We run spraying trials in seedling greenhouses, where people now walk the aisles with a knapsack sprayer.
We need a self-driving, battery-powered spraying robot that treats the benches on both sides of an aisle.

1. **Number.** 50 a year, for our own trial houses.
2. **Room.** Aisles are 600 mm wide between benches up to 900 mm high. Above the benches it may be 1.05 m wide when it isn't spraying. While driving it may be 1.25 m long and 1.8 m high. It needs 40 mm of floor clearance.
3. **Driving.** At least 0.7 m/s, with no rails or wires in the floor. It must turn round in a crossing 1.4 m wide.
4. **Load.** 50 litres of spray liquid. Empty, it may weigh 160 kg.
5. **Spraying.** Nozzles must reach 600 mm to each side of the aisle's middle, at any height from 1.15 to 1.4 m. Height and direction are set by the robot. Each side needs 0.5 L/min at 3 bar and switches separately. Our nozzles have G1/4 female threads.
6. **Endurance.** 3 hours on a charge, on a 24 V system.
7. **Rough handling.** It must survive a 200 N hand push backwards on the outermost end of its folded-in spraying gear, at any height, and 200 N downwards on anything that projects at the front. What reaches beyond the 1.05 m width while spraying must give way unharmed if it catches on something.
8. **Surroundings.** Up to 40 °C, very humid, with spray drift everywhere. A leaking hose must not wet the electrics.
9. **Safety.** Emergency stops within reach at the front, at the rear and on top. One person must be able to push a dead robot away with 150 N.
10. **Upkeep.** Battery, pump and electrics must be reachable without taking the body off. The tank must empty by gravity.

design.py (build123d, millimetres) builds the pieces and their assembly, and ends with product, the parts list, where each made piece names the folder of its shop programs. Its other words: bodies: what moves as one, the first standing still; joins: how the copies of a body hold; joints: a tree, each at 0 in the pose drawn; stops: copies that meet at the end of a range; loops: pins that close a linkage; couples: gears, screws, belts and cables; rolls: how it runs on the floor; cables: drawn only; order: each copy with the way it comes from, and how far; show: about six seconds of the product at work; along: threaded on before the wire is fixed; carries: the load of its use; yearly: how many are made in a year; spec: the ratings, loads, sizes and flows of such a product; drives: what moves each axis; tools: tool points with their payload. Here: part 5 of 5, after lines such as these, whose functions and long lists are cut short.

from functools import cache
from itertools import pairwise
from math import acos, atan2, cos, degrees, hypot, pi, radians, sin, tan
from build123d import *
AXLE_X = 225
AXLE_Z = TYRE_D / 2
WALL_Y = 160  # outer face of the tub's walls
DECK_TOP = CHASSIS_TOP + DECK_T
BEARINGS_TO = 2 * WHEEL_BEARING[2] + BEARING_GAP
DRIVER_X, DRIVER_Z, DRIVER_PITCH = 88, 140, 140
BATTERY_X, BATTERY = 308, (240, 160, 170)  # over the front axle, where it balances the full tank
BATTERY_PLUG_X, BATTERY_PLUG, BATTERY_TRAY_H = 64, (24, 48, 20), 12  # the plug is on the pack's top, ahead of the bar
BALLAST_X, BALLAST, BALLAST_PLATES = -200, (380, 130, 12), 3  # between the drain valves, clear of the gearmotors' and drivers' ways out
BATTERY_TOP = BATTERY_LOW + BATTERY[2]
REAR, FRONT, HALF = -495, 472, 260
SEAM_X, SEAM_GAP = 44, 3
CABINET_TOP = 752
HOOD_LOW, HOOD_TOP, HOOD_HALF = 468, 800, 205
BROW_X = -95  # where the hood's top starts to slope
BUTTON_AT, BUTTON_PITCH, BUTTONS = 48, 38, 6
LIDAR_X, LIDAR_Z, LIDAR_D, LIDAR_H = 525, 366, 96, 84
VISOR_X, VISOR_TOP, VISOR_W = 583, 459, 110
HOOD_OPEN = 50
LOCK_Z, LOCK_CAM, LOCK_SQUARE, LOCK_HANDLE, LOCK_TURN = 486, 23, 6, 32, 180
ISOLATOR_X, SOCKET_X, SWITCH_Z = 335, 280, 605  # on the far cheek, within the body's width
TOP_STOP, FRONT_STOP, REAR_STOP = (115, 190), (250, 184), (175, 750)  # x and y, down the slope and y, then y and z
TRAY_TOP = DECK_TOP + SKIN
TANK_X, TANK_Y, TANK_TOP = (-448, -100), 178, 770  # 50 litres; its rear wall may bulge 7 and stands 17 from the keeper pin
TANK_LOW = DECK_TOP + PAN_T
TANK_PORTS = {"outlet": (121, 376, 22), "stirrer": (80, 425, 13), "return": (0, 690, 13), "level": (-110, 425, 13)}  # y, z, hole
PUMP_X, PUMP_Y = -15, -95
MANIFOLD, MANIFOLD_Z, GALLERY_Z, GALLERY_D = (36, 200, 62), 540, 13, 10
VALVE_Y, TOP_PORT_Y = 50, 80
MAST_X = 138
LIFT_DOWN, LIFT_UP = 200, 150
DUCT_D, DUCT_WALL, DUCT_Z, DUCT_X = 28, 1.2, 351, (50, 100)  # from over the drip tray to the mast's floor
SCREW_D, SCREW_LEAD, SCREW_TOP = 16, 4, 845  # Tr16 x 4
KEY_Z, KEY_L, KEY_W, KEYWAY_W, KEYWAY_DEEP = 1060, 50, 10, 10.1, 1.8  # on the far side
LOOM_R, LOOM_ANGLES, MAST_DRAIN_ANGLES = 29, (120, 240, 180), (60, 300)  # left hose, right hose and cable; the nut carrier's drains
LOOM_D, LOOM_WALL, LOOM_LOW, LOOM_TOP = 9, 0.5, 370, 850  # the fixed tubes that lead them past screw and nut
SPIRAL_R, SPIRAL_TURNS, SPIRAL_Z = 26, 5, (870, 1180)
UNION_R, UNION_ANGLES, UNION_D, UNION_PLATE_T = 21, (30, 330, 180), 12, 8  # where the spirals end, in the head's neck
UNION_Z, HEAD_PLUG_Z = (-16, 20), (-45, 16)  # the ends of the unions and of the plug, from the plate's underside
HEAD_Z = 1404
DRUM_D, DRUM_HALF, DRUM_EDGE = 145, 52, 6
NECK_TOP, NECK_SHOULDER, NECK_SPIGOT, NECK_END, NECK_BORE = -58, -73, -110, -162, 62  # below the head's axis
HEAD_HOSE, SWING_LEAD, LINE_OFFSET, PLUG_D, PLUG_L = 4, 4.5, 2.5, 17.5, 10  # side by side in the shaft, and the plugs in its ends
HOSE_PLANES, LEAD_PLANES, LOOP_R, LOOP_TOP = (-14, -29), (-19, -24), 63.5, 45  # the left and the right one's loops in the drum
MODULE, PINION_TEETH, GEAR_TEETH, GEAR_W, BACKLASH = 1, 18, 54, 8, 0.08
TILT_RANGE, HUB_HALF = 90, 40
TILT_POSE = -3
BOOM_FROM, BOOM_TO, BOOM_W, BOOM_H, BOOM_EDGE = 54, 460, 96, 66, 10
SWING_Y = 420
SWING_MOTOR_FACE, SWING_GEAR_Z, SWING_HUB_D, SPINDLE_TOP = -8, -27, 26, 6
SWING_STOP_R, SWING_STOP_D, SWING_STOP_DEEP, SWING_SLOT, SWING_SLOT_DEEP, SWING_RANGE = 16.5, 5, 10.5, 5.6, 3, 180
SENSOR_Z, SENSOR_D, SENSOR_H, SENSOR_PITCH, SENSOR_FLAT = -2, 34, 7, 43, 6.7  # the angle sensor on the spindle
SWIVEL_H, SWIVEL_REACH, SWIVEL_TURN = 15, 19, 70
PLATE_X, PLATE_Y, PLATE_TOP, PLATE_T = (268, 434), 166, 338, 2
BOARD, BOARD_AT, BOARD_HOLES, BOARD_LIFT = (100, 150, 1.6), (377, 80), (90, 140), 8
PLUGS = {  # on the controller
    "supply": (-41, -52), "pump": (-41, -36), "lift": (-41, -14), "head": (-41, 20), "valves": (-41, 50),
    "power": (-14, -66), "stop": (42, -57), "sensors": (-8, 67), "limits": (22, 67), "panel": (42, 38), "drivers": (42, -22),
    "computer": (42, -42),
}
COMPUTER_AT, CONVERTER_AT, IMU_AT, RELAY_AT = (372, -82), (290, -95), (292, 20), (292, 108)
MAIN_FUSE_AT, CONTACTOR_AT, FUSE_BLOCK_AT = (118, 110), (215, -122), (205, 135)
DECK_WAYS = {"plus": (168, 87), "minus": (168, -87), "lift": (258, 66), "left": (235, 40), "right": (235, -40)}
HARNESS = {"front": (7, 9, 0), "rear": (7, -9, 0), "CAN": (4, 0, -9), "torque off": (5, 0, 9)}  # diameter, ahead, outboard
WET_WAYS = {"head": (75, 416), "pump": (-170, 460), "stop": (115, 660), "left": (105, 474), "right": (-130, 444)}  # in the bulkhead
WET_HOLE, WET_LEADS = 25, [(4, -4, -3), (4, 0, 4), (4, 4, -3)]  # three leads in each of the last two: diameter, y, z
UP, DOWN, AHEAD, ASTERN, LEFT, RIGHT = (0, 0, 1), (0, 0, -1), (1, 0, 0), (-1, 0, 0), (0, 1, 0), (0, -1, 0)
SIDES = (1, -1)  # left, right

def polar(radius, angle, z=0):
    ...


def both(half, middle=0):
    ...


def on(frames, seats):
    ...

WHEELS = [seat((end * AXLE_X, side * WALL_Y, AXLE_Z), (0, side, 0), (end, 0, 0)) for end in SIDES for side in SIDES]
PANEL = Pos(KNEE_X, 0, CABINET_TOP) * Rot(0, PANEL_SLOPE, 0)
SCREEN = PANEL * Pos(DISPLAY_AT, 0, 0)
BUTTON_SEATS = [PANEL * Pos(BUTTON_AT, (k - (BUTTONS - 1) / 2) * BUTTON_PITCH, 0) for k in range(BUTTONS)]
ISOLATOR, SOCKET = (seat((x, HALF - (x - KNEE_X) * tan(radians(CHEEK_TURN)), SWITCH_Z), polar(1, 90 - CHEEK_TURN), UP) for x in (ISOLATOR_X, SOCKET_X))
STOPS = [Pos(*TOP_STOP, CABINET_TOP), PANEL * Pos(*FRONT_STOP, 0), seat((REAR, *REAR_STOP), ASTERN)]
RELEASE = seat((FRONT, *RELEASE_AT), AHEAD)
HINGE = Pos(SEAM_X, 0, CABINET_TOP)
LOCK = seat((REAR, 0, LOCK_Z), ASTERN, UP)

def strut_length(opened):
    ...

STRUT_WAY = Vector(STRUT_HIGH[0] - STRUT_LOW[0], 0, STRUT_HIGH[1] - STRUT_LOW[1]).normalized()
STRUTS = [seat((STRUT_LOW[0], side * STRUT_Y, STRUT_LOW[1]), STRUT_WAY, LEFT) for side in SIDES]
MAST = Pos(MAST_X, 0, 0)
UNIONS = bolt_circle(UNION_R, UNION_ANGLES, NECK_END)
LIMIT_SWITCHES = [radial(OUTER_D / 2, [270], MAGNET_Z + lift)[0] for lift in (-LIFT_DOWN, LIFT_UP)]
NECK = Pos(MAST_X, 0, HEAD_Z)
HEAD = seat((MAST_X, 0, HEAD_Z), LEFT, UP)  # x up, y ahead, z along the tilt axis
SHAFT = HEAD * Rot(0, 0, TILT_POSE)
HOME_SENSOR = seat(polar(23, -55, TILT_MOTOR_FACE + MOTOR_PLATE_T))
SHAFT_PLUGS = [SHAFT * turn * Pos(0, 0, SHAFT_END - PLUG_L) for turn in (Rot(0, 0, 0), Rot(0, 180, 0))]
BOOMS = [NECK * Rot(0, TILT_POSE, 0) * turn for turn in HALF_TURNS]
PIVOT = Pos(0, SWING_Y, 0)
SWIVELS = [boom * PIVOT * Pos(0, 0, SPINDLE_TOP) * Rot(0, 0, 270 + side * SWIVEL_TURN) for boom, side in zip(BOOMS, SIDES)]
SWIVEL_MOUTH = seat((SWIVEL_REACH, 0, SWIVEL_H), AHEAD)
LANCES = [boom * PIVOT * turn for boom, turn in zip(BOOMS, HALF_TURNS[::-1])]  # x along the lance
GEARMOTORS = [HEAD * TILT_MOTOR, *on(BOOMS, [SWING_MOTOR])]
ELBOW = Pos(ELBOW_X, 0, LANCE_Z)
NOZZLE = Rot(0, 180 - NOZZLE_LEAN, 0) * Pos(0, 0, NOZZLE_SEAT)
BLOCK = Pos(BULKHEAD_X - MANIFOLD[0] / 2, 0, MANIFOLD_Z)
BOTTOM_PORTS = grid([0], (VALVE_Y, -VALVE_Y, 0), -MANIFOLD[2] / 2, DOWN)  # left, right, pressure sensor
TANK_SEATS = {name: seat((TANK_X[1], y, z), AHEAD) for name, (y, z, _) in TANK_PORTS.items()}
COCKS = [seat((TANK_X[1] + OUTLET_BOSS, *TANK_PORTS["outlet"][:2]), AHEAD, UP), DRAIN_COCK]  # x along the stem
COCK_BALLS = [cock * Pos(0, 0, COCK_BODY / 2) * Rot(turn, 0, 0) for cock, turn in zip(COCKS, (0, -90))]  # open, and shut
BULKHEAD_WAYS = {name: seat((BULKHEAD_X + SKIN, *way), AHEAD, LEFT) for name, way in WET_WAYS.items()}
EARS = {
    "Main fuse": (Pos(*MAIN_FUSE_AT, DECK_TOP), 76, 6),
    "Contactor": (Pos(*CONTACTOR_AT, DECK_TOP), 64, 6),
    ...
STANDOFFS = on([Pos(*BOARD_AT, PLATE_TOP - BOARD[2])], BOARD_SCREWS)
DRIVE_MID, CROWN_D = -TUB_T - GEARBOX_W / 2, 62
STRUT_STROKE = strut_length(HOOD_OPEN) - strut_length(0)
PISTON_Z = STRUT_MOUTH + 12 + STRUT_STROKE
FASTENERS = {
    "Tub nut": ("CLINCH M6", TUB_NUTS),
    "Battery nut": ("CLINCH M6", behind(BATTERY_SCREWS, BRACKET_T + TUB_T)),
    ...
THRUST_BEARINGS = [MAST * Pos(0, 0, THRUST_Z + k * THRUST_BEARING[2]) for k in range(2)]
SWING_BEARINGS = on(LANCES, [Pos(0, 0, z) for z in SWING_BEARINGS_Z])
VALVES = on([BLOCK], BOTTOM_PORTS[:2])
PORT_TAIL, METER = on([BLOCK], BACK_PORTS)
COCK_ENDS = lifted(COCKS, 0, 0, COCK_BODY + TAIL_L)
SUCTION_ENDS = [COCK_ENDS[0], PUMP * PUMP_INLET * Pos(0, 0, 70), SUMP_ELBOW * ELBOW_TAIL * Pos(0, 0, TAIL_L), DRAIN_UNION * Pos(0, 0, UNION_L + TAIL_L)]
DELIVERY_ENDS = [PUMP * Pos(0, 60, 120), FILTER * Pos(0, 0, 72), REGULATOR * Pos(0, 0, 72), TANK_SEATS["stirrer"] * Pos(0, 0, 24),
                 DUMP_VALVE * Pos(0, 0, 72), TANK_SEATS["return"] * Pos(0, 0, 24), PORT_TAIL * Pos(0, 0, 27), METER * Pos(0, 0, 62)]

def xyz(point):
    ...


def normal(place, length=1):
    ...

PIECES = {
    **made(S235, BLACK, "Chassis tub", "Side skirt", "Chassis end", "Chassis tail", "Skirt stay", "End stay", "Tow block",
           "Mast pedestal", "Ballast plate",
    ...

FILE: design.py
# ================================================================ bodies and joins


def names(piece, count=1, start=0):
    return [f"{piece}-{k + 1}" for k in range(start, start + count)]


def share(k, *pieces):
    """The copies that fall to the k-th of several like units. A piece is a name, or (name, copies in a unit)."""
    counted = [(piece, 1) if isinstance(piece, str) else piece for piece in pieces]
    return [copy for piece, count in counted for copy in names(piece, count, k * count)]


def each(*pieces):
    """All copies of these fasteners."""
    return [copy for piece in pieces for copy in names(piece, len(FASTENERS[piece][1]))]


def pairs(firsts, seconds, how):
    """Joins each of seconds to its equal share of firsts."""
    return [[copy, seconds[k * len(seconds) // len(firsts)], how] for k, copy in enumerate(firsts)]


WHEEL_NAMES = [f"{end} {side} wheel" for end in ("front", "rear") for side in ("left", "right")]
HANDS = ("left", "right")
COCK_NAMES = ("suction cock", "drain cock")
BODIES = {
    "frame": ["Chassis tub-1"],
    **{wheel: share(k, "Drive output", ("Wheel bearing inner", 2), "Inner spacer", "Axle circlip", "Axle", "Gearbox key", "Wheel key", "Wheel hub", "Rim",
                    "Tyre", "Tyre band", "Wheel disc", "Wheel washer", "Wheel screw", ("Rim screw", 6), ("Disc screw", 6))
       for k, wheel in enumerate(WHEEL_NAMES)},
    "hood": share(0, "Hood top", "Hood side left", "Hood side right", ("Hood shoulder", 2), ("Hood lip", 3), "Hood rail", "Hinge moving leaf",
                  "Lock body", "Lock nut", ("Strut lug", 2))
    + names("Strut pin", 2, 2) + names("Strut nut", 2, 2) + ["Stop button-3", "Switch nut-5"],
    "lock": share(0, "Lock plug", "Lock cam", "Lock screw"),
    **{cock: share(k, "Cock ball") for k, cock in enumerate(COCK_NAMES)},
    **{f"{hand} strut {part}": share(k, f"Strut {part}") for k, hand in enumerate(HANDS) for part in ("tube", "rod")},
    "lift screw": share(0, "Lift output", ("Thrust bearing inner", 2), "Thrust shim", "Thrust nut", "Lead screw"),
    "mast": share(0, "Lead nut", "Nut carrier", "Inner tube", "Guide ring", "Head neck", "Head drum", "Head cover", "Cover seal",
                  ("Head bearing outer", 2), ("Head seal", 2), ("Long pillar", 3), ("Short pillar", 3), ("Hose union", 2), "Head plug",
                  "Union plate", ("Union nut", 3), "Tilt motor plate", "Home sensor", "Gearmotor", ("Gearmotor screw", 4))
    + each("Lead nut screw", "Guide screw", "Mast magnet", "Neck screw", "Home sensor nut", "Union plate screw", "Cover screw"),
    "tilt pinion": share(0, "Gearmotor shaft", "Pinion", "Pinion screw"),
    "boom": share(0, "Cross shaft", "Tilt gear", "Tilt clutch", "Shaft circlip", ("Head bearing inner", 2), ("Hub key", 2), ("Boom hub", 2),
                  ("Boom floor", 2), ("Boom cover", 2), ("Boom end", 2), ("Boom seal", 2), ("Swing housing", 2), ("Swing seal", 2),
                  ("Swing bearing outer", 4), ("Swing motor plate", 2), ("Angle sensor case", 2), ("Swivel elbow", 2), "Fairlead", ("Shaft plug", 2))
    + names("Drain valve", 2, 2) + names("Gearmotor", 2, 1) + names("Gearmotor screw", 8, 4)
    + each("Home pin", "Tilt stop", "Hub screw", "Hub set screw", "Boom screw", "Swing housing screw", "Motor standoff", "Standoff screw",
           "Sensor screw"),
    **{f"{hand} pinion": share(k + 1, "Gearmotor shaft", "Pinion", "Pinion screw") for k, hand in enumerate(HANDS)},
    **{f"{hand} lance": share(k, "Lance spindle", ("Swing bearing inner", 2), "Swing gear", "Swing clutch", "Spindle circlip", "Swing stop",
                              "Angle sensor rotor", "Swivel stem", "Lance", "Lance nut", "Lance elbow", "Nozzle") for k, hand in enumerate(HANDS)},
}

SUCTION_TAILS = ["Cock body-1", "Suction filter-1", "Drain elbow-1", "Drain union-1"]
DELIVERY_TAILS = ["Pump-1", "Line filter-1", "Regulator-1", "Tank return-1", "Dump valve-1", "Tank return-2", "Port tail-1", "Flow meter-1"]
HOSE_ENDS = names("Suction hose end", len(SUCTION_ENDS)) + names("Delivery hose end", len(DELIVERY_ENDS))
CHASSIS_ENDS = ["Chassis end-1", "Chassis tail-1"]
STAYS = [share(k, "Skirt stay", "Skirt stay", ("End stay", 2)) for k in range(2)]  # behind each of a skirt's four screws
BODY_SIDES, HOOD_SIDES = ["Body side left-1", "Body side right-1"], ["Hood side left-1", "Hood side right-1"]
JOINS = [
    # MIG seams of chassis and frame
    *pairs(CHASSIS_ENDS + share(0, ("Skirt stay", 2), ("End stay", 4), "Mast pedestal", "Battery tray", "Battery bar"), ["Chassis tub-1"], "weld"),
    *pairs(names("Tow block", 2), CHASSIS_ENDS, "weld"),
    *pairs(names("Ballast plate", BALLAST_PLATES), ["Chassis tub-1", *names("Ballast plate", BALLAST_PLATES - 1)], "weld"),
    *[[skirt, end, "weld"] for skirt in names("Side skirt", 2) for end in CHASSIS_ENDS],
    *pairs(names("Frame post", 2), names("Frame sill", 2), "weld"),
    *pairs(names("Frame brace", 2), names("Frame sill", 2), "weld"),
    *pairs(names("Frame brace", 2), names("Frame post", 2), "weld"),
    *pairs(names("Frame post", 2), ["Frame rail-1"], "weld"),
    *pairs(share(0, ("Frame post", 2), "Frame rail"), ["Bulkhead-1"], "weld"),
    # TIG seams of covers and head, ground flush; hinge, brackets and lugs are welded from inside
    *pairs(BODY_SIDES + names("Body wedge", 2) + ["Hinge fixed leaf-1"], ["Body front-1"], "weld"),
    *pairs([*BODY_SIDES, "Keeper rail-1"], ["Body rear-1"], "weld"),
    *pairs(names("Body wedge", 2), BODY_SIDES, "weld"),
    *pairs(names("Strut bracket", 2), BODY_SIDES, "weld"),
    *pairs(HOOD_SIDES + share(0, ("Hood shoulder", 2), ("Strut lug", 2), "Hood rail", "Hinge moving leaf"), ["Hood top-1"], "weld"),
    *pairs(names("Hood shoulder", 2), HOOD_SIDES, "weld"),
    *pairs(names("Hood lip", 3), names("Hood shoulder", 2) + ["Hood top-1"], "weld"),
    ["Head neck-1", "Head drum-1", "weld"],
    *pairs(names("Tray end", 2), ["Drip tray-1"], "weld"),
    *pairs(names("Pan end", 2), ["Tank pan-1"], "weld"),
    # spin welds in the tank
    *pairs(share(0, "Filler neck", "Tank outlet", "Tank drain", ("Tank return", 2), "Level switch"), ["Tank-1"], "weld"),
    ["Filler basket-1", "Filler neck-1", "rests"],
    # clinch nuts and standoffs
    *pairs(each("Tub nut", "Battery nut", "Driver nut"), ["Chassis tub-1"], "press"),
    *pairs(each("Hatch nut"), CHASSIS_ENDS, "press"),
    *pairs(each("Stay nut"), [stay for k in range(2) for stay in STAYS[k]], "press"),
    *pairs(each("Deck nut"), ["Deck-1"], "press"),
    *pairs(each("Trim nut"), names("Corner bracket", 2), "press"),
    *pairs(each("Plate box nut", "Board nut"), ["Electronics plate-1"], "press"),
    *pairs(each("Manifold nut"), ["Bulkhead-1"], "press"),
    *pairs(each("Motor standoff"), names("Boom floor", 2), "press"),
    *pairs(each("Door nut"), ["Body side left-1"], "press"),
    *pairs(each("Front door nut"), ["Body front-1"], "press"),
    *[[nut, BODY_SIDES[k % 2], "press"] for k, nut in enumerate(each("Body nut"))],
    *pairs(names("Rivet nut", 2), ["Frame rail-1"], "crimp"),
    ["Duct seal-1", "Outer tube-1", "snap"],
    *pairs(names("Deck grommet", 2), ["Deck-1"], "snap"),
    *pairs(["Duct seal-1", "Duct grommet-1"], ["Hose duct-1"], "press"),
    *pairs(names("Loom tube", 3), ["Tip spacer-1"], "press"),
    *pairs(names("Shaft plug", 2), ["Cross shaft-1"], "press"),
    # Bearing rings that are not listed here slide into their seats, and lie between a shoulder and a circlip or cover.
    *pairs(names("Wheel bearing inner", 8), names("Axle", 4), "press"),
    *pairs(names("Wheel seal", 4), names("Bearing housing", 4), "press"),
    *pairs(names("Head bearing outer", 2), ["Head cover-1", "Head drum-1"], "press"),
    *pairs(names("Head seal", 2), ["Head cover-1", "Head drum-1"], "press"),
    *pairs(names("Head bearing inner", 2) + ["Home pin-1"], ["Cross shaft-1"], "press"),
    ["Tilt stop-1", "Boom hub-2", "press"],
    *pairs(names("Swing bearing outer", 4), [copy for k in range(2) for copy in share(k, "Swing housing", "Swing motor plate")], "press"),
    *pairs(names("Swing seal", 2), names("Swing housing", 2), "press"),
    *pairs(each("Swing stop"), names("Lance spindle", 2), "press"),
    ["Foot seal-1", "Mast foot-1", "press"],
    ["Keeper pin-1", "Keeper rail-1", "press"],
    *pairs(names("Tyre band", 4), names("Rim", 4), "press"),
    ["Mast wiper-1", "Mast collar-1", "press"],
    *pairs(names("Foot ring", 2), ["Outer tube-1"], "press"),  # they are stretched over the tube
    *[["Tilt clutch-1", copy, "press"] for copy in ("Tilt gear-1", "Cross shaft-1")],
    *[join for piece in ("Swing gear", "Lance spindle") for join in pairs(names("Swing clutch", 2), names(piece, 2), "press")],
    *pairs(HOSE_ENDS, SUCTION_TAILS + DELIVERY_TAILS, "crimp"),
    *pairs(names("Loom tube", 3), ["Loom holder-1"], "glue"),
    ["Mast magnet-1", "Inner tube-1", "glue"],
    ["Display glass-1", "Display case-1", "glue"],  # as it is bought
    *pairs(names("Tyre", 4), names("Tyre band", 4), "glue"),  # it is bought vulcanised on
    *[["Hood seal-1", copy, "glue"] for copy in (*BODY_SIDES, "Body rear-1")],
    ["Door seal-1", "Body side left-1", "glue"],
    ["Front door seal-1", "Body front-1", "glue"],
    ["Bulkhead seal-1", "Bulkhead-1", "glue"],
    *pairs(names("Hatch seal", 2), CHASSIS_ENDS, "glue"),
    ["Deck seal-1", "Deck-1", "glue"],
    *[join for piece in ("Boom seal", "Boom end") for join in pairs(names(piece, 2), names("Boom floor", 2), "glue")],
    ["Fairlead-1", "Cross shaft-1", "glue"],
    ["Battery pad-1", "Battery bar-1", "glue"],
]

# ================================================================ joints and drives


def hinge(name, base, moves, place, axis, span=None, **more):
    return {"name": name, "type": "hinge", "on": base, "moves": moves, "at": xyz(place), "axis": xyz(axis), **({"range": span} if span else {}),
            **more}


def slide(name, base, moves, place, axis, span):
    return {**hinge(name, base, moves, place, axis, span), "type": "slide"}


SWING_AXES = [Plane(lance).z_dir * -side for lance, side in zip(LANCES, SIDES)]
JOINTS = [
    *[hinge(wheel, "frame", wheel, place * Pos(0, 0, BEARINGS_TO / 2), LEFT) for wheel, place in zip(WHEEL_NAMES, WHEELS)],
    slide("lift", "frame", "mast", (MAST_X, 0, KEY_Z), UP, [-LIFT_DOWN, LIFT_UP]),
    hinge("lift screw", "frame", "lift screw", THRUST_BEARINGS[1], UP),
    hinge("tilt", "mast", "boom", HEAD, LEFT, [-TILT_RANGE - TILT_POSE, TILT_RANGE - TILT_POSE]),
    hinge("tilt pinion", "mast", "tilt pinion", GEARMOTORS[0], LEFT),
    *[hinge(f"{hand} swing", "boom", f"{hand} lance", SWING_BEARINGS[2 * k], SWING_AXES[k], [0, SWING_RANGE])
      for k, hand in enumerate(HANDS)],
    *[hinge(f"{hand} pinion", "boom", f"{hand} pinion", GEARMOTORS[k + 1], SWING_AXES[k]) for k, hand in enumerate(HANDS)],
    *[hinge(cock, "frame", cock, COCK_BALLS[k], Plane(COCKS[k]).x_dir, [0, 90], holds_by=share(k, "Cock body", "Cock ball"))
      for k, cock in enumerate(COCK_NAMES)],
    hinge("lock", "hood", "lock", LOCK, AHEAD, [0, LOCK_TURN], holds_by=["Lock body-1", "Lock plug-1"]),
    hinge("hood", "frame", "hood", HINGE, LEFT, [0, HOOD_OPEN], after={"lock": LOCK_TURN}, holds_by=["Strut tube-1", "Strut rod-1"]),
    *[hinge(f"{hand} strut", "frame", f"{hand} strut rod", STRUTS[k], LEFT) for k, hand in enumerate(HANDS)],
    *[slide(f"{hand} strut tube", f"{hand} strut rod", f"{hand} strut tube", STRUTS[k] * Pos(0, 0, PISTON_Z), STRUT_WAY, [0, round(STRUT_STROKE, 2)])
      for k, hand in enumerate(HANDS)],
]
GEAR_RATIO = GEAR_TEETH / PINION_TEETH
COUPLES = [
    {"follows": "lift screw", "drive": "lift", "ratio": -360 / SCREW_LEAD, "between": ["Lead screw-1", "Lead nut-1"], "unit": True},
    {"follows": "tilt pinion", "drive": "tilt", "ratio": -GEAR_RATIO, "between": ["Pinion-1", "Tilt gear-1"]},
    *[{"follows": f"{hand} pinion", "drive": f"{hand} swing", "ratio": -GEAR_RATIO, "between": [f"Pinion-{k + 2}", f"Swing gear-{k + 1}"]}
      for k, hand in enumerate(HANDS)],
]
DRIVES = [
    *[{"joint": wheel, "by": share(k, "Drive gearbox", "Drive output"), "rated": 29, "peak": 80, "speed": 360, "brake": True}
      for k, wheel in enumerate(WHEEL_NAMES)],
    # The motor gives 1000 N at 3.6 A. Its bridge is limited to 1.5 A and so to 400 N, which leaves 210 N at a boom's end, where 480 would bend it;
    # the processor reads the current, and stops and backs off at 100 N over the running load. It has no brake: the screw locks itself
    {"joint": "lift", "by": ["Lift motor-1", "Lift output-1"], "rated": 400, "peak": 400, "speed": 10, "brake": True},
    # 5 N m x 3 at 10 rpm; the clutches slip at 15. They have no brakes: the worms lock themselves
    *[{"joint": joint, "by": share(k, "Gearmotor", "Gearmotor shaft"), "rated": 14, "peak": 15, "speed": 20, "brake": True}
      for k, joint in enumerate(("tilt", "left swing", "right swing"))],
]

# ================================================================ cables and hoses


def run(d, *legs):
    """Points and directions along corners, each leg (body, corners), with bends of three diameters."""
    corners = [(body, Vector(xyz(p))) for body, points in legs for p in points]
    ways = [(b - a).normalized() for (_, a), (_, b) in pairwise(corners)]
    points = [(*corners[0], ways[0])]
    for (body, corner), (before, after) in zip(corners[1:], pairwise(ways)):
        reach = max(1.2, 3.1 * d * tan(radians(before.get_angle(after)) / 2))
        for point, way in ((corner - before * reach, before), (corner + after * reach, after)):
            if (point - points[-1][1]).dot(way) > 2:
                points.append((body, point, way))
    if (corners[-1][1] - points[-1][1]).length < 2:
        points.pop()
    return [[body, xyz(point), xyz(way)] for body, point, way in [*points, (*corners[-1], ways[-1])]]


def wire(d, *corners, body="frame", finish="black rubber"):
    return {"d": d, "finish": finish, "through": run(d, (body, corners))}


def plug(name, z=PLATE_TOP + BOARD_LIFT + BOARD[2], shift=0):
    return (BOARD_AT[0] + PLUGS[name][0], BOARD_AT[1] + PLUGS[name][1] + shift, z)


def from_plug(name, z, shift=0):
    return [plug(name, shift=shift), plug(name, z, shift)]


def mast_point(angle, z, radius=LOOM_R):
    return polar(radius, angle, z) + MAST.position


def head_point(x, y, z):
    return NECK.position + Vector(x, y, z)


def up_the_mast(d, k, lead_in, end, finish):
    """Through the duct, up a loom tube, and on above the screw as a pre-formed spiral that takes up the lift's travel, to the head's neck.

    Lowered, the three spirals are 110 high (95 solid) and swell to radius 31 in the bore's 35; raised, they are 460 high.
    """
    (low, high), angle, count = SPIRAL_Z, LOOM_ANGLES[k], 12 * SPIRAL_TURNS
    turn, spiral = 360 * SPIRAL_TURNS + UNION_ANGLES[k] - angle, []
    for s in (n / count for n in range(1, count)):
        swept, rate = turn * s * s * (3 - 2 * s), radians(turn) * 6 * s * (1 - s)
        way = (polar(SPIRAL_R * rate, angle + swept + 90) + Vector(0, 0, high - low)).normalized()
        spiral.append(["frame" if s <= 0.5 else "mast", xyz(mast_point(angle + swept, low + s * (high - low), SPIRAL_R)), xyz(way)])
    below = [*lead_in, mast_point(angle, lead_in[-1][2]), mast_point(angle, LOOM_TOP)]
    mouth = ["mast", xyz(NECK * UNIONS[k] * Pos(0, 0, end)), list(UP)]
    return {"d": d, "finish": finish, "through": [*run(d, ("frame", below)), *spiral, mouth]}


DROP_X = DUCT_X[0] - 18.5  # between the pump and the duct's mouth


def mast_hose(k):
    x, y, _ = tip = xyz(VALVES[k] * Pos(0, 0, 68))
    aside, z = 7 * SIDES[k], DUCT_Z - 1
    return up_the_mast(6, k, [tip, (x, y, z + 50), (DROP_X, aside, z + 33), (DROP_X, aside, z), (DUCT_X[1], aside, z)], UNION_Z[0], "blue plastic")


def head_cable():
    (y, z), low = WET_WAYS["head"], DUCT_Z - 5
    return up_the_mast(7, 2, [*from_plug("head", z), (270, y, z), (DROP_X, y, z), (DROP_X, 0, z), (DROP_X, 0, low)], HEAD_PLUG_Z[0], "black rubber")


def service_loop(end, k, y, rise):
    """A line's two legs in the head, ahead (1) or astern (-1) of the shaft: from the neck round the outside of a pillar, to which it is tied, and on
    over the shaft into its fairlead, and out through a plug. Each loop lies in its own plane y. It is 140 long and needs 130 at the tilt's far stop.
    """
    wall = [polar(LOOP_R, angle) for angle in (-35, -5, 28)]
    drum = [*rise, *[head_point(end * p.X, y, p.Y) for p in wall], head_point(end * 36, y, LOOP_TOP)]
    fairlead = [SHAFT * Pos(x, end * LINE_OFFSET, y) for x in (LOOP_TOP, 0)]
    plug = [SHAFT_PLUGS[k] * Pos(0, end * (LINE_OFFSET + 0.5), z) for z in (-20, 40)]
    return drum, fairlead + plug


def lance_hose(k):
    """4 x 2.5 tube, which loses 0.2 bar at the nozzle's flow."""
    side, (x, y, _) = SIDES[k], xyz(UNIONS[k])
    rise = [head_point(*p) for p in ((x, y, NECK_END + UNION_Z[1]), (x, y, -125), (24, 7 * side - 7, -90), (24, 7 * side - 7, -50))]
    drum, shaft = service_loop(1, k, HOSE_PLANES[k], rise)
    boom = [BOOMS[k] * Pos(34 * side, SWING_Y - 170, SPINDLE_TOP + SWIVEL_H), *[SWIVELS[k] * SWIVEL_MOUTH * Pos(0, 0, z) for z in (17, 0)]]
    return {"d": HEAD_HOSE, "finish": "blue plastic", "through": run(HEAD_HOSE, ("mast", drum), ("boom", shaft + boom))}


def from_head_plug(x, y):
    return [head_point(x - UNION_R, y, z) for z in (NECK_END + HEAD_PLUG_Z[1], -130)]


def sensor_lead(k):
    """To the terminals on the gearmotor's end, on the side away from the hose."""
    side, z = SIDES[k], SENSOR_Z + SENSOR_H / 2
    corners = [(-28 * side, SWING_Y - 16, z), (-28 * side, SWING_Y - 160, z), (-8 * side, SWING_Y - 160, 8.5), (-8 * side, SWING_Y - 138, 8.5)]
    return wire(3, *on([BOOMS[k]], [PIVOT * Pos(polar(SENSOR_D / 2, 270 - 60 * side, z)), *[Pos(*p) for p in corners]]), body="boom")


def swing_lead(k):
    side = SIDES[k]
    rise = [*from_head_plug(-1, 2.3 * side - 1), *[head_point(-24, 3 * side - 10, z) for z in (-95, -50)]]
    drum, shaft = service_loop(-1, k, LEAD_PLANES[k], rise)
    boom = [BOOMS[k] * Pos(0, SWING_Y - y, 8.5) for y in (170, 138)]
    return {"d": SWING_LEAD, "finish": "black rubber", "through": run(SWING_LEAD, ("mast", drum), ("boom", shaft + boom))}


def through_deck(line, side):
    """The diameter of a line in one side's harness, and where it passes the deck."""
    (d, ahead, outboard), (x, y) = HARNESS[line], DECK_WAYS["left" if side > 0 else "right"]
    return d, x + ahead, y + side * outboard

def drive_leads(end, side):
    """One driver's feed from the fuse block, over the battery and down its side, and its hybrid cable to motor, brake and encoder."""
    d, x, way_y = through_deck("front" if end > 0 else "rear", side)
    y, top, fuse = side * 141, DRIVER_Z + 46, (FUSE_BLOCK_AT[0] - 18 + 14 * end, FUSE_BLOCK_AT[1] + 12 * side, DECK_TOP + 32)
    aside = side * (100 + 8 * end)
    feed = wire(d, fuse, (*fuse[:2], 392 + 8 * side), (x, way_y, 392 + 8 * side), (x, way_y, 266), (x, aside, 266), (x, aside, 211),
                (end * DRIVER_X + 36, aside, 211), (end * DRIVER_X, y, 211), (end * DRIVER_X, y, top), finish="red rubber")
    motor = (end * (AXLE_X + 118), side * (WALL_Y + DRIVE_MID))
    return [feed, wire(8, (end * (DRIVER_X + 40), y, top), (end * (DRIVER_X + 40), y, 213), (*motor, 213), (*motor, AXLE_Z + 38),
                       finish="orange rubber")]


def can_leads(side):
    """CAN, and torque-off with the brakes' release, to the front driver, and all on to the rear one."""
    y, top, relay = side * 141, DRIVER_Z + 46, (RELAY_AT[0] - 6 * side, RELAY_AT[1] - 12, RELAY_TOP)
    leads = []
    for line, source, high, over, aside, end, finish in (("CAN", plug("drivers", shift=2 * side), 430, 254, 100, 60, "black rubber"),
                                                         ("torque off", relay, 436, 276, 118, 72, "yellow rubber")):
        d, x, way_y = through_deck(line, side)
        leads.append(wire(d, source, (*source[:2], high), (x, way_y, high), (x, way_y, over), (x, side * aside, over), (x, side * aside, 202),
                          (end + 24, side * aside, 202), (end, y, 202), (end, y, top), finish=finish))
    return [*leads, wire(6, (45, y, top), (45, y, 205), (-45, y, 205), (-45, y, top))]


def to_wet_bay(d, source, way, hole, *corners):
    y, z = xyz(BULKHEAD_WAYS[way] * Pos(*(WET_LEADS[hole][1:] if hole is not None else (0, 0))))[1:]
    return wire(d, *from_plug(source, z), (255, y, z), (20, y, z), *corners)


def battery_lead(side):
    """From the plug on the pack, back over the bar and up through the deck."""
    x, z, (way_x, way_y) = BATTERY_X + BATTERY_PLUG_X, BATTERY_TOP + BATTERY_PLUG[2] / 2, DECK_WAYS["plus" if side > 0 else "minus"]
    return [(x, side * BATTERY_PLUG[1] / 2, z), (x, way_y, z), (x - 50, way_y, 287), (way_x, way_y, 287)]


def hose(d, first, last, *corners):
    return wire(d, first, *corners, last, finish="grey rubber")


def inward(place, depth, aside=0):
    """The terminals behind a panel device, and a point that much farther in."""
    return [place * Pos(0, aside, -40), place * Pos(0, aside, -40 - depth)]


def down_to(point, z):
    return [(*point[:2], z), point]


def rear_stop_lead():
    """Under the hood's top, then along the hinge, where it twists as the hood opens."""
    (y, _), z, (_, way_y, way_z) = REAR_STOP, HOOD_TOP - 12, xyz(BULKHEAD_WAYS["stop"])
    hood = [*inward(STOPS[2], 23), (REAR + 63, y, z), (BROW_X, y, z), (SEAM_X - 16, y, CABINET_TOP - 10), (SEAM_X - 16, y - 25, CABINET_TOP - 12)]
    frame = [(SEAM_X - 16, way_y, CABINET_TOP - 14), (SEAM_X - 16, way_y, way_z), (TOP_STOP[0], way_y, way_z), *inward(STOPS[0], 52, -5)[::-1]]
    return {"d": 5, "finish": "yellow rubber", "through": run(5, ("hood", hood), ("frame", frame))}


VALVE_X, COMPUTER_TOP, CONVERTER_TOP, RELAY_TOP = BLOCK.position.X, PLATE_TOP + 58, PLATE_TOP + 48, PLATE_TOP + 45
LOW_COILS, HIGH_COIL = both(-MANIFOLD[2] / 2 - 38, MANIFOLD_Z)
METER_X, METER_Z = METER.position.X - 28, METER.position.Z
LIVE, SWITCHED = [(CONTACTOR_AT[0], y, DECK_TOP + 68) for y in both(13, CONTACTOR_AT[1])]
BUS, PERMANENT = [(x, FUSE_BLOCK_AT[1], DECK_TOP + 42) for x in both(38, FUSE_BLOCK_AT[0])]
FUSES, BOARD_WAY, LOGIC_WAY, CONVERTER_WAY = [(FUSE_BLOCK_AT[0] + x, FUSE_BLOCK_AT[1], DECK_TOP + 32) for x in (18, 6, -12, -20)]
# Supply rails and what they feed:
#   24 V battery rail, 25.6 V 40 Ah, in 16 mm2: plus > main fuse (100 A, slow) > isolator > the fuse block's permanent stud > contactor; minus > the
#     fuse block's bus. All rated loads together take 58 A of the pack's 100; with four wheels at their peak, 134 A of its 200 for 10 s, and the
#     drivers hold a peak for 2 s. The charge socket lies between main fuse and bus, behind a 20 A line fuse.
#   24 V permanent, each fused at the block: converter (7.5 A) and the controller's plug "supply" (3 A), which also feeds the safety relay.
#   24 V switched, through the contactor, each fused at the block: four servo drivers on two-core leads (11 A, 30 A peak, 30 A fuses), and the
#     controller's plug "power" (9 A at most, 15 A fuse) for its four bridges, the pump and the valves. Each driver feeds its motor, brake and encoder
#     through one hybrid cable.
#   12 V, 8 A, from the converter: computer, and through it display, lidar (Ethernet) and inertial unit (USB).
#   5 V and 3.3 V, 1 A, on the controller: encoders and sensors.
#   Stop circuit: both contacts of the three stop buttons (top, front, rear) lie in the safety relay's two channels. One relay output drops the
#     contactor, and with it every drive, the pump and the valves; two more take the servo drivers' torque off. The contactor's mirror contact is
#     in the relay's feedback loop, so it won't start again with a welded contactor, and the last panel button resets it. The contactor precharges
#     what it feeds. Through plug "stop" the controller can drop the coil too. The reset loop's 24 V has that button's second pole to itself; the
#     first poles switch the 3.3 V inputs of plug "panel".
#   Brake release, 1.8 A: from the charge socket through a 5 A line fuse and the key switch, and on in the torque-off cables to the drivers' release
#     inputs. It needs neither isolator nor contactor, and with a dead pack or a blown main fuse it works from the charger or a spare pack. The
#     switch's NC contact lies in the stop circuit. With no supply at all, each brake has a hand release behind a hatch.
#   Branches on the controller, each behind its own fuse: pump (4 A), valves (1 A), the 24 V of plug "sensors" and of plug "limits" (0.25 A each),
#     the 5 V that leaves the board (0.5 A). The bridges limit their own current. Every sensor's input has a series resistor and clamp diodes.
#   Plug "lift": lift motor (1.5 A bridge, with a shunt) and Hall encoder. Plug "limits": two limit sensors. Plug "head": head plug, then tilt and
#     swing gearmotors (1.4 A bridges), the tilt motor's position sensor, the home sensor, and the angle sensors on the two spindles.
#   Plug "pump": 2.5 A. Plug "valves": left, right and dump valve. Plug "sensors": pressure, flow, level. Plug "panel": six buttons. Plugs "computer"
#     and "drivers": CAN. These two have the same pin-out; every other plug fits its own socket only.
# The leads of all that the body carries are made off before it is lowered, and are connected at the side door.
# No hose enters the cabinet or the tub. If the flow meter reads more than the open nozzles pass at that pressure, the controller takes it for a
# leak, shuts the valves and stops the pump.
# Bulkhead, deck, doors, hatches and mast are sealed against spray; the cabinet's 0.7 m2 of steel give off the 50 W of the electronics at about 12 K
# above the air.
CABLES = [
    wire(8, *battery_lead(1), (*DECK_WAYS["plus"], 380), (118, 90, 380), (118, 90, 352), finish="red rubber"),
    wire(8, *battery_lead(-1), (*DECK_WAYS["minus"], 440), *down_to(BUS, 440)),
    wire(8, (118, 130, 352), (118, 130, SWITCH_Z), *inward(ISOLATOR, 45, 4.5)[::-1], finish="red rubber"),
    wire(8, *inward(ISOLATOR, 32, -4.5), *down_to((PERMANENT[0] - 4, *PERMANENT[1:]), 500), finish="red rubber"),
    wire(8, *down_to((PERMANENT[0] + 4, *PERMANENT[1:]), 460)[::-1], *down_to(LIVE, 460), finish="red rubber"),
    wire(8, *down_to(SWITCHED, 425)[::-1], *down_to(FUSES, 425), finish="red rubber"),
    wire(5, *inward(SOCKET, 25, 4), (139, 130, 540), (139, 130, 347), (123, 130, 347), finish="red rubber"),
    wire(5, *inward(SOCKET, 25, -4), (BUS[0], 160, 520), (BUS[0], 160, 353), (BUS[0], BUS[1] + 5, 353)),
    wire(4, *down_to(CONVERTER_WAY, 410)[::-1], *down_to((290, -60, CONVERTER_TOP), 410), finish="red rubber"),
    wire(4, (BUS[0], BUS[1] - 5, 355), (BUS[0], 100, 355), (252, 70, 404), *down_to((281, -50, CONVERTER_TOP), 404)),
    wire(4, *down_to(LOGIC_WAY, 404)[::-1], *from_plug("supply", 404, -2)[::-1], finish="red rubber"),
    wire(4, (BUS[0] + 5, BUS[1], 355), (262, BUS[1], 355), (262, BUS[1], 396), *from_plug("supply", 396, 2)[::-1]),
    wire(7, *down_to(BOARD_WAY, 420)[::-1], *from_plug("power", 420)[::-1], finish="red rubber"),
    wire(5, (290, -120, CONVERTER_TOP), (290, -120, 416), (333, -120, 416), (333, -120, COMPUTER_TOP)),
    wire(4, *from_plug("stop", 402), *down_to((300, 82, RELAY_TOP), 402)),
    wire(5, *down_to((282, 80, RELAY_TOP), 400)[::-1], (258, -15, 400), (258, CONTACTOR_AT[1], 400), (258, CONTACTOR_AT[1], 355),
         (239, CONTACTOR_AT[1], 355)),
    wire(5, *inward(STOPS[1], 20), (369, 184, 415), *down_to((300, 138, RELAY_TOP), 415), finish="yellow rubber"),
    wire(5, *inward(STOPS[0], 70, 5), *down_to((284, 138, RELAY_TOP), 520), finish="yellow rubber"),
    rear_stop_lead(),
    wire(4, SOCKET * Pos(-6, 0, -40), SOCKET * Pos(-6, 0, -54), (280, 185, 570), (402, 91, 470), *inward(RELEASE, 30)[::-1], finish="red rubber"),
    wire(5, RELEASE * Pos(6, 0, -40), RELEASE * Pos(6, 0, -57), (415, 108, 424), *down_to((304, 110, RELAY_TOP), 424), finish="yellow rubber"),
    wire(3, *down_to((292, 120, RELAY_TOP), 480)[::-1], (236, 103, 600), *[BUTTON_SEATS[-1] * Pos(5, 0, z) for z in (-60, -32)]),
    wire(4, *from_plug("computer", 412), (410, -30, 412), (410, -30, COMPUTER_TOP)),
    wire(4, (*IMU_AT, PLATE_TOP + 22), (*IMU_AT, 412), (333, -35, 412), (333, -35, COMPUTER_TOP)),
    wire(6, (430, -40, LIDAR_Z + 14), (450, -40, LIDAR_Z + 14), (450, 0, LIDAR_Z + 14), (LIDAR_X - LIDAR_D / 2, 0, LIDAR_Z + 14)),
    wire(7, (372, -80, COMPUTER_TOP), (372, -80, 520), SCREEN * Pos(20, -80, -80), SCREEN * Pos(20, -80, -38)),
    wire(5, *from_plug("panel", 480), (230, 95, 600), BUTTON_SEATS[-1] * Pos(0, 0, -60), BUTTON_SEATS[-1] * Pos(0, 0, -32)),
    *[wire(3, a * Pos(0, -4, -32), a * Pos(0, -4, -44), b * Pos(0, 4, -44), b * Pos(0, 4, -32)) for b, a in pairwise(BUTTON_SEATS)],
    *[lead for end in SIDES for side in SIDES for lead in drive_leads(end, side)],
    *[lead for side in SIDES for lead in can_leads(side)],
    wire(8, *from_plug("lift", 389), (*DECK_WAYS["lift"], 389), (*DECK_WAYS["lift"], 268), (258, 127, 242), (178, 127, 242)),
    *[wire(3, *from_plug("limits", z), (220, -100, z), (MAST_X, -100, z), MAST * switch * Pos(0, 0, 55), MAST * switch * Pos(0, 0, 27.3))
      for z, switch in zip((450, 490), LIMIT_SWITCHES)],
    to_wet_bay(7, "pump", "pump", None, (PUMP_X, *WET_WAYS["pump"]), (PUMP_X, WET_WAYS["pump"][0], TRAY_TOP + 92)),
    to_wet_bay(4, "valves", "left", 0, (5, VALVE_Y, LOW_COILS), (VALVE_X - 14, VALVE_Y, LOW_COILS)),
    to_wet_bay(4, "valves", "right", 1, (5, -VALVE_Y, LOW_COILS), (VALVE_X - 14, -VALVE_Y, LOW_COILS)),
    to_wet_bay(4, "valves", "left", 1, (10, 110, HIGH_COIL), (10, 0, HIGH_COIL), (VALVE_X - 14, 0, HIGH_COIL)),
    to_wet_bay(4, "sensors", "left", 2, (15, 100, 428), (VALVE_X - 25, 0, 428), (VALVE_X, 0, 428), BLOCK * BOTTOM_PORTS[2] * Pos(0, 0, 58)),
    to_wet_bay(4, "sensors", "right", 2, (METER_X, -110, 490), *down_to((METER_X, 0, METER_Z - 14), 490)),
    to_wet_bay(4, "sensors", "right", 0, (-50, -110, 425), (TANK_X[1] + 16, -110, 425)),
    head_cable(),
    # From the head plug: the tilt motor with its position sensor, the home sensor, and the two booms.
    wire(4, *from_head_plug(2.5, 4), *[head_point(-17, 7, z) for z in (-100, -76)], body="mast"),
    wire(2, *from_head_plug(-2, 4.6), *[head_point(*p) for p in ((-24.5, 2, -60), (-30, -9.7, -20), (-32, -9.7, 13.2))],
         *[HEAD * HOME_SENSOR * Pos(0, 0, -z) for z in (23.7, 17.5)], body="mast"),
    *[lead(k) for k in range(2) for lead in (swing_lead, sensor_lead)],
    # Hoses: pick-up on the tank's floor, suction, tank drain, delivery, regulator to the stirring jet, dump valve to the tank, upper gallery to the
    # flow meter, and one up the mast and on to each lance.
    hose(12, TANK_SEATS["outlet"] * Pos(0, 0, -10), (-240, 105, TANK_LOW + 12), TANK_SEATS["outlet"] * Pos(0, 0, -35), (-190, 105, TANK_LOW + 12)),
    hose(16, *SUCTION_ENDS[:2], (PUMP_X + 15, *TANK_PORTS["outlet"][:2])),
    hose(16, *SUCTION_ENDS[2:]),
    hose(13, *DELIVERY_ENDS[:2], (PUMP_X, -35, 560), (PUMP_X - 7, -30, 700), (VALVE_X, -TOP_PORT_Y, 700)),
    hose(13, *DELIVERY_ENDS[2:4], (VALVE_X, TOP_PORT_Y, 690), (-35, TOP_PORT_Y, 690), (-35, *TANK_PORTS["stirrer"][:2])),
    hose(13, *DELIVERY_ENDS[4:6], (VALVE_X, *TANK_PORTS["return"][:2])),
    hose(13, *DELIVERY_ENDS[6:], *[(-76, *xyz(end)[1:]) for end in DELIVERY_ENDS[6:]]),
    *[line(k) for k in range(2) for line in (mast_hose, lance_hose)],
]

# ================================================================ order of assembly


def put(copies, way=None, travel=0):
    step = {"put": [copies] if isinstance(copies, str) else copies}
    return {**step, "from": xyz(way), "travel": travel} if way else step


def lead(copies, *moves):
    return {"put": [copies] if isinstance(copies, str) else copies, "path": [xyz(move) for move in moves]}


def fit(piece, k=0, units=1, travel=30):
    """Steps for the k-th unit's share of a fastener, each along its own axis."""
    places = FASTENERS[piece][1]
    count, steps = len(places) // units, {}
    for n in range(k * count, (k + 1) * count):
        steps.setdefault(tuple(normal(places[n])), []).append(f"{piece}-{n + 1}")
    return [put(copies, way, travel) for way, copies in steps.items()]


def group(name, steps, way=None, travel=0):
    return [{"group": name, "steps": steps}, put(f"@{name}", way, travel)]


def bearing(name, k):
    return share(k, f"{name} bearing outer", f"{name} bearing inner")


def drive_steps(k):
    """Gearmotor and driver come in through the nearer hatch."""
    out, ahead = Plane(WHEELS[k]).z_dir, Plane(WHEELS[k]).x_dir
    unit = [put(share(k, "Bearing housing")), put(share(k, "Wheel seal"), out, 15), put(share(k, "Axle"), out, 130),
            put(bearing("Wheel", 2 * k + 1), -out, 120), put(share(k, "Outer spacer"), -out, 105),
            put(share(k, "Inner spacer"), -out, 105), put(bearing("Wheel", 2 * k), -out, 95), put(share(k, "Housing circlip"), -out, 80),
            put(share(k, "Axle circlip"), -out, 80), put(share(k, "Gearbox key"), ahead, 50)]
    return [lead(share(k, "Drive gearbox", "Drive motor", "Drive output"), out * -2, ahead * 36, out * -18, ahead * 300),
            *group(f"axle unit {k + 1}", unit, out, 180), *fit("Housing screw", k, 4, 110),
            *[lead(share(k, piece), out * -20, (0, 0, 15), out * -90, ahead * 480) for piece in ("Servo driver", ("Driver screw", 2))]]


def wheel_steps(k):
    out, ahead = Plane(WHEELS[k]).z_dir, Plane(WHEELS[k]).x_dir
    return [lead(share(k, "Wheel key"), ahead * 15, out * 60), put(share(k, "Wheel hub"), out, 50), put(share(k, "Wheel washer"), out, 20),
            *fit("Wheel screw", k, 4), *group(f"wheel {k + 1}", [put(share(k, "Rim")), put(share(k, "Tyre band", "Tyre"), -out, 70)], out, 80),
            *fit("Rim screw", k, 4), put(share(k, "Wheel disc"), out, 20), *fit("Disc screw", k, 4)]


def boom_steps(k):
    up, out = Plane(BOOMS[k]).z_dir, Plane(BOOMS[k]).y_dir
    along = Plane(LANCES[k]).x_dir
    motor = [put(share(k, "Swing motor plate")), put(bearing("Swing", 2 * k + 1), -up, 20), put(share(k + 1, "Gearmotor", "Gearmotor shaft"), up, 30),
             *fit("Gearmotor screw", k + 1, 3), put(share(k + 1, "Pinion"), -up, 30), *fit("Pinion screw", k + 1, 3)]
    spindle = [put(share(k, "Lance spindle")), put(share(k, "Swing stop"), up, 20)]
    pivot = [put(share(k, "Swing housing")), put(share(k, "Swing seal"), -up, 10), put(bearing("Swing", 2 * k), up, 20),
             *group(f"spindle {k + 1}", spindle, -up, 60)]
    arm = [put(share(k, "Boom floor")), put(share(k, ("Motor standoff", 4)), -up, 30), put(share(k + 2, "Drain valve"), up, 10),
           put(share(k, "Boom hub"), up, 70), *fit("Hub screw", k, 2), put(share(k, "Boom end"), out, 10),
           *group(f"pivot {k + 1}", pivot, -up, 45), *fit("Swing housing screw", k, 2),
           *group(f"gear {k + 1}", [put(share(k, "Swing gear")), put(share(k, "Swing clutch"), up, 20)], up, 45),
           *group(f"swing motor {k + 1}", motor, up, 40), *fit("Standoff screw", k, 2), put(share(k, "Spindle circlip"), up, 20),
           put(share(k, "Angle sensor case", "Angle sensor rotor"), up, 30), *fit("Sensor screw", k, 2),
           put(share(k, "Swivel stem", "Swivel elbow"), up, 30)]
    lance = [put(share(k, "Lance")), put(share(k, "Lance nut"), -along, 25), put(share(k, "Lance elbow"), along, 20),
             put(share(k, "Nozzle"), normal(LANCES[k] * ELBOW * NOZZLE), 20)]
    stop = fit("Tilt stop") if HANDS[k] == "right" else []
    return [put(share(k, "Shaft plug"), out, 15), put(share(k, "Hub key"), up, 70), *group(f"arm {k + 1}", arm + stop, out, 50),
            *fit("Hub set screw", k, 2), *group(f"lance {k + 1}", lance, along, 50), put(share(k, "Boom seal"), up, 70),
            put(share(k, "Boom cover"), up, 70), *fit("Boom screw", k, 2)]


def side_steps(k):
    side = [put(BODY_SIDES[k]), put(each("Body nut")[k::2], UP, 20), put(share(k, "Strut bracket"), INWARD[k], 50)]
    side += fit("Door nut") if HANDS[k] == "left" else []
    return [*group(f"{HANDS[k]} side", side, OUTWARD[k], 90), put(share(k, "Body wedge"), OUTWARD[k], 70)]


OUTWARD = (LEFT, RIGHT)
INWARD = (RIGHT, LEFT)
CHASSIS_STEPS = [
    put("Chassis tub-1"), *fit("Tub nut", travel=260), *fit("Driver nut", travel=60),
    *[put(copy, UP, 260) for copy in names("Ballast plate", BALLAST_PLATES)],
    put("Battery tray-1", UP, 260), put("Mast pedestal-1", UP, 60), put("Battery bar-1", UP, 60),
    *[step for k, way in enumerate((AHEAD, ASTERN))
      for step in group(f"end {k + 1}", [put(CHASSIS_ENDS[k]), *fit("Hatch nut", k, 2), put(share(k, "Tow block"), -Vector(way), 15)], way, 20)],
    *[step for k in range(2) for stay in STAYS[k][1:]
      for step in group(stay.lower(), [put(stay), put([nut for nut, into, _ in JOINS if into == stay], OUTWARD[k], 30)], INWARD[k], 60)],
    *[put(share(k, "Side skirt"), INWARD[k], 60) for k in range(2)], *fit("Skirt screw"),
    *fit("Battery nut"), lead("Battery pad-1", (0, 0, -10), (200, 0, 0)), put(names("Drain valve", 2), UP, 10), put("Tow eye-1", ASTERN, 20),
    put(share(1, "Cock body", "Cock ball"), ASTERN, 20), lead("Drain union-1", (60, 0, 0), (0, 0, -260)),
]
FOOT_STEPS = [
    put("Mast foot-1"), put(bearing("Thrust", 0), UP, 40), put(bearing("Thrust", 1), UP, 30), put("Foot circlip-1", UP, 20), put("Foot seal-1", UP, 15),
]
# The loom tubes are entered into the nut carrier in the open, and hoses and cable are threaded through them before any mast tube goes on. Their
# lower ends are led out of the window before the foot shuts the mast. For key and nut, the collar is drawn out of the outer tube once more.
LOOM = share(0, "Loom holder", ("Loom tube", 3), "Tip spacer")
DRAWN_OUT = {"aside": {copy: [0, 0, -70] for copy in ["Outer tube-1", *LOOM, *each("Holder screw")]}}
MAST_STEPS = [
    put(["Lead screw-1", "Lead nut-1"]), put("Nut carrier-1", UP, 210), *fit("Lead nut screw"),
    *group("loom", [put("Loom holder-1"), put(names("Loom tube", 3), UP, 15)], DOWN, 620), put("Tip spacer-1", UP, 15),
    put("Inner tube-1", UP, 290), *fit("Mast magnet"), put("Guide ring-1", UP, 700), *fit("Guide screw"),
    put("Outer tube-1", UP, 1060), *fit("Holder screw"),
    *group("collar", [put("Mast collar-1"), put("Mast wiper-1", UP, 10)], UP, 320),
    {**put("Mast key-1", LEFT, 20), **DRAWN_OUT}, {**put("Collar nut-1", RIGHT, 20), **DRAWN_OUT},
    *group("foot", FOOT_STEPS, DOWN, 130),
    *fit("Outer tube screw"), put("Thrust shim-1", DOWN, 90), *fit("Thrust nut", travel=90),
]
FRAME_STEPS = [
    put("Frame rail-1"), put(names("Frame post", 2), DOWN, 20), put(names("Frame sill", 2), DOWN, 20), put(names("Frame brace", 2), (1, 0, 1), 40),
    put("Bulkhead-1", ASTERN, 20), *fit("Manifold nut"), put(names("Rivet nut", 2), UP, 20),
    put(share(0, ("Bulkhead grommet", 2), ("Cable grommet", 2), "Stop lead grommet", "Duct grommet"), ASTERN, 10), put("Bulkhead seal-1", ASTERN, 10),
]
MANIFOLD_STEPS = [
    put("Manifold-1"), put(share(0, ("Solenoid valve", 2), "Pressure sensor"), DOWN, 20),
    put(["Dump valve-1", "Line filter-1", "Regulator-1"], UP, 20), put(["Port tail-1", "Flow meter-1"], ASTERN, 20),
    put(names("Port plug", 2), LEFT, 20), put(names("Port plug", 2, 2), RIGHT, 20),
]
TANK_STEPS = [
    put("Tank-1"), put(share(0, "Tank outlet", ("Tank return", 2), "Level switch"), AHEAD, 50), put("Tank drain-1", DOWN, 15),
    put("Filler neck-1", UP, 20), put(share(0, "Cock body", "Cock ball"), AHEAD, 20), put("Filler basket-1", UP, 150), put("Tank cap-1", UP, 30),
]
HOOD_STEPS = [
    put("Hood top-1"), put(names("Strut lug", 2), DOWN, 320),
    *[step for k in range(2) for step in (put(HOOD_SIDES[k], OUTWARD[k], 70), put(share(k, "Hood shoulder"), OUTWARD[k], 70))],
    put("Hood rail-1", DOWN, 50), put(names("Hood lip", 2), DOWN, 20), put("Hood lip-3", DOWN, 20),
    put(["Lock body-1", "Lock plug-1", "Stop button-3"], ASTERN, 50), put(["Lock nut-1", "Switch nut-5"], AHEAD, 50),
]
COVER_STEPS = [
    put("Body front-1"), *fit("Front door nut"), *side_steps(0), *side_steps(1),
    *group("rear", [put("Body rear-1"), put("Keeper rail-1", AHEAD, 20), *fit("Keeper pin")], ASTERN, 40),
    put(["Hinge fixed leaf-1", "Hinge moving leaf-1"], ASTERN, 40), put("Hood seal-1", ASTERN, 560), *group("hood", HOOD_STEPS, UP, 340),
    *[lead(copy, (30, 0, 0), (0, 0, -220)) for copy in ("Lock cam-1", "Lock screw-1")],
    *[step for k in range(2) for step in (lead(share(k, "Strut tube", "Strut rod"), Vector(INWARD[k]) * 40, (0, 0, -500)),
                                          put([f"Strut pin-{k + 1}", f"Strut pin-{k + 3}"], INWARD[k], 30))],
    *[lead(share(k, "Strut nut"), Vector(OUTWARD[k]) * 8, (0, 0, -24), Vector(INWARD[k]) * 50, (0, 0, -70)) for k in range(2)],
    *[lead(share(k + 2, "Strut nut"), Vector(OUTWARD[k]) * 8, (25, 0, -25), Vector(INWARD[k]) * 60, (0, 0, -480)) for k in range(2)],
    put(["Display case-1", "Display glass-1"], normal(PANEL), 60), *fit("Display screw"),
    put(names("Push button", BUTTONS), normal(PANEL), 50), put(names("Button nut", BUTTONS), normal(PANEL, -1), 40),
    *[step for k, (copy, place) in enumerate(zip(["Isolator-1", "Charge socket-1", *names("Stop button", 2)], [ISOLATOR, SOCKET, *STOPS]))
      for step in (put(copy, normal(place), 50), put(share(k, "Switch nut"), normal(place, -1), 50))],
    put("Release switch-1", AHEAD, 50), put("Switch nut-6", ASTERN, 50),
    put("Lidar grommet-1", ASTERN, 10), lead("Lidar plate-1", (-20, 0, 0), (0, 0, -160)), put(["Lidar shelf-1", "Lidar visor-1"], AHEAD, 20),
    *fit("Bracket screw"),
    put(share(0, "Lidar base", "Lidar window", "Lidar cap"), AHEAD, 120), *fit("Lidar screw"),
]
# While shaft and cover are pressed home, a sleeve bears on each bearing's inner ring through the empty seal bore. The two lip seals go in last,
# over a thimble that covers the keyways. The cover's bearing is pressed in with a flat pad, flush with the cover's inner face.
HEAD_STEPS = [
    put("Head drum-1"), put("Head neck-1", DOWN, 30), put(bearing("Head", 1), LEFT, 100),
    put(names("Long pillar", 3), LEFT, 100), lead(share(0, "Gearmotor", "Gearmotor shaft"), (0, -0.5, 0), (0, 0, -160)),
    {"group": "tilt plate", "steps": [put("Tilt motor plate-1"), put("Home sensor-1", RIGHT, 15), *fit("Home sensor nut")]},
    lead("@tilt plate", (0, 60, 0)),
    *fit("Gearmotor screw", 0, 3, 45), put(names("Short pillar", 3), LEFT, 50), put("Pinion-1", LEFT, 45), *fit("Pinion screw", 0, 3, 8),
    *group("unions", [put("Union plate-1"), put(share(0, ("Hose union", 2), "Head plug"), DOWN, 30), put(names("Union nut", 3), UP, 20)], DOWN, 30),
    *fit("Union plate screw"),
    *group("shaft", [put("Cross shaft-1"), *fit("Home pin"), put("Fairlead-1", Plane(SHAFT).x_dir, 20), put("Tilt clutch-1", LEFT, 70),
                     put("Tilt gear-1", LEFT, 70), put("Shaft circlip-1", LEFT, 70)], LEFT, 130),
    *group("cover", [put("Head cover-1"), put(bearing("Head", 0), RIGHT, 15), put("Cover seal-1", RIGHT, 15)], LEFT, 50), *fit("Cover screw"),
    put("Head seal-1", LEFT, 50), put("Head seal-2", RIGHT, 50),
]
PLATE_STEPS = [
    put("Electronics plate-1"), *fit("Plate box nut"), *fit("Board nut"), put(names("Board standoff", len(STANDOFFS)), UP, 20),
    put("Controller-1", UP, 30), *fit("Board screw"), put([f"{name}-1" for name in EARS][3:], UP, 80), *fit("Plate box screw"),
]
ORDER = [
    *CHASSIS_STEPS,
    *group("mast", MAST_STEPS, UP, 90), *fit("Foot screw", travel=50),
    lead(["Lift motor-1", "Lift output-1"], (0, 0, -35), (-680, 0, 0)), lead(each("Lift motor screw"), (0, 0, -55), (-680, 0, 0)),
    *[step for k in range(4) for step in drive_steps(k)],
    *group("deck", [put("Deck-1"), *fit("Deck nut"), put("Deck seal-1", DOWN, 10),
                    put(share(0, ("Deck grommet", 2), ("Lead grommet", 3), "Drain grommet"), UP, 15)], UP, 1030),
    *[step for k in range(2) for step in group(f"corner {k + 1}", [put(share(k, "Corner bracket")), *fit("Trim nut", k, 2)], UP, 20)],
    *fit("Corner screw"), put("Foot ring-2", UP, 1030), put("Duct seal-1", ASTERN, 15),
    *group("frame", FRAME_STEPS, ASTERN, 40), *fit("Sill screw"),
    put([f"{name}-1" for name in EARS][:3], UP, 80), *fit("Deck box screw"),
    put("Mast steady-1", UP, 630), *fit("Steady washer"), *fit("Steady screw"),
    put(names("Limit switch", 2), RIGHT, 20), *fit("Limit switch nut", travel=40),
    *group("tray", [put("Drip tray-1"), put("Tray end-1", ASTERN, 10), put("Tray end-2", AHEAD, 10)], UP, 480), put("Hose duct-1", ASTERN, 50),
    *group("pump", [put("Pump-1"), put("Suction filter-1", LEFT, 20)], UP, 480), *fit("Pump screw"),
    *group("manifold", MANIFOLD_STEPS, ASTERN, 40), *fit("Manifold screw", travel=50),
    *group("pan", [put("Tank pan-1"), put("Pan end-1", ASTERN, 10), put("Pan end-2", AHEAD, 10)], UP, 120),
    *fit("Pan screw"), *fit("Tank rod"), *fit("Tank rod nut", travel=470),
    *group("tank", TANK_STEPS, UP, 480), put(each("Tank bar nut"), UP, 60), put(names("Tank bar", 2), UP, 50), *fit("Tank nut"),
    put("Drain elbow-1", DOWN, 260),
    *[put(copy, normal(place), 22) for copy, place in zip(HOSE_ENDS, SUCTION_ENDS + DELIVERY_ENDS)],
    *group("electronics", PLATE_STEPS, UP, 100), *fit("Plate screw"),
    *group("covers", COVER_STEPS, UP, 1030), *fit("Body screw", travel=260), *fit("Trim screw"),
    put("Foot ring-1", UP, 590), *fit("Collar screw"), *fit("Key screw"),
    *group("head", HEAD_STEPS, UP, 150), *fit("Neck screw"),
    *boom_steps(0), *boom_steps(1),
    *[step for k in range(4) for step in wheel_steps(k)],
    put("Battery-1", AHEAD, 290), lead("Battery stop-1", (0, 0, 5), (50, 0, 0)),
    *[lead(each(piece), (0, 0, 20), (40, 0, 0)) for piece in ("Battery washer", "Battery screw")],
    *[put(share(k, piece), way, 50) for k, way in enumerate((AHEAD, ASTERN)) for piece in ("Hatch seal", "Chassis hatch")], *fit("Hatch screw"),
    put("Door seal-1", LEFT, 10), put("Service door-1", LEFT, 10), *fit("Door screw"),
    put("Front door seal-1", AHEAD, 10), put("Front door-1", AHEAD, 10), *fit("Front door screw"),
]

product = {
    "name": "Greenhouse spraying robot",
    "yearly": 50,
    "pieces": PIECES,
    "bodies": BODIES,
    "joins": JOINS,
    "joints": JOINTS,
    "stops": [
        *[{"joint": "lift", "at": end, "between": ["Mast key-1", "Inner tube-1"]} for end in (-LIFT_DOWN, LIFT_UP)],
        *[{"joint": "tilt", "at": end - TILT_POSE, "between": ["Tilt stop-1", "Head drum-1"]} for end in both(TILT_RANGE)],
        *[{"joint": f"{hand} swing", "at": end, "between": share(k, "Swing stop", "Swing housing")}
          for k, hand in enumerate(HANDS) for end in (0, SWING_RANGE)],
        {"joint": "lock", "at": 0, "between": ["Lock cam-1", "Keeper pin-1"]},
        {"joint": "hood", "at": 0, "between": ["Hood top-1", "Hood seal-1"]},
        {"joint": "hood", "at": HOOD_OPEN, "between": ["Strut rod-1", "Strut tube-1"]},
    ],
    "loops": [{"between": [f"{hand} strut tube", "hood"], "at": xyz(STRUTS[k] * Pos(0, 0, strut_length(0))), "axis": LEFT}
              for k, hand in enumerate(HANDS)],
    "couples": COUPLES,
    "drives": DRIVES,
    "rolls": {"along": AHEAD, "wheels": [[wheel, f"Tyre-{k + 1}"] for k, wheel in enumerate(WHEEL_NAMES)]},
    "tools": [{"on": f"Nozzle-{k + 1}", "at": xyz(lance * ELBOW * NOZZLE * Pos(0, 0, 30)), "payload_kg": 0.2} for k, lance in enumerate(LANCES)],
    "carries": [{"on": ["Tank-1"], "newtons": 500}],
    "cables": CABLES,
    "order": ORDER,
    "show": [
        {"move": {"lift": LIFT_UP, "left swing": 90, "right swing": 90}, "seconds": 1.5},
        {"move": {"roll": 600, "lift": -150}, "seconds": 2},
        {"move": {"roll": 1000, "tilt": 45, "left swing": 40, "right swing": 40}, "seconds": 1.5},
        {"move": {"roll": 0, "lift": 0, "tilt": 0, "left swing": 0, "right swing": 0}, "seconds": 2},
    ],
    "spec": {
        "grams": 155000,
        "volts": 24,
        "run_hours": 3,
        "size": [VISOR_X - REAR + LOCK_HANDLE, 2 * BOOM_TO, HEAD_Z + DRUM_D / 2],
        "loads": [
            {"on": "Boom end-1", "newtons": 200, "way": ASTERN},  # a hand's push
            {"on": "Lidar visor-1", "newtons": 200, "way": DOWN},
            {"in": "Manifold-1", "bar": 4},  # the pump's highest pressure
        ],
        "flows": [
            *[{"of": "water", "bar": 3, "in": xyz(swivel * SWIVEL_MOUTH * Pos(0, 0, -3)), "out": xyz(lance * ELBOW * NOZZLE * Pos(0, 0, 28)), "bore": 1.2}
              for swivel, lance in zip(SWIVELS, LANCES)],
            *[{"of": "water", "bar": 0.05, "in": xyz(cock * Pos(0, 0, -5)), "out": xyz(end * Pos(0, 0, -3)), "open": {name: turn},
               "shut": {name: 90 - turn}, "bore": 8} for name, cock, end, turn in zip(COCK_NAMES, COCKS, COCK_ENDS, (0, 90))],
        ],
    },
}
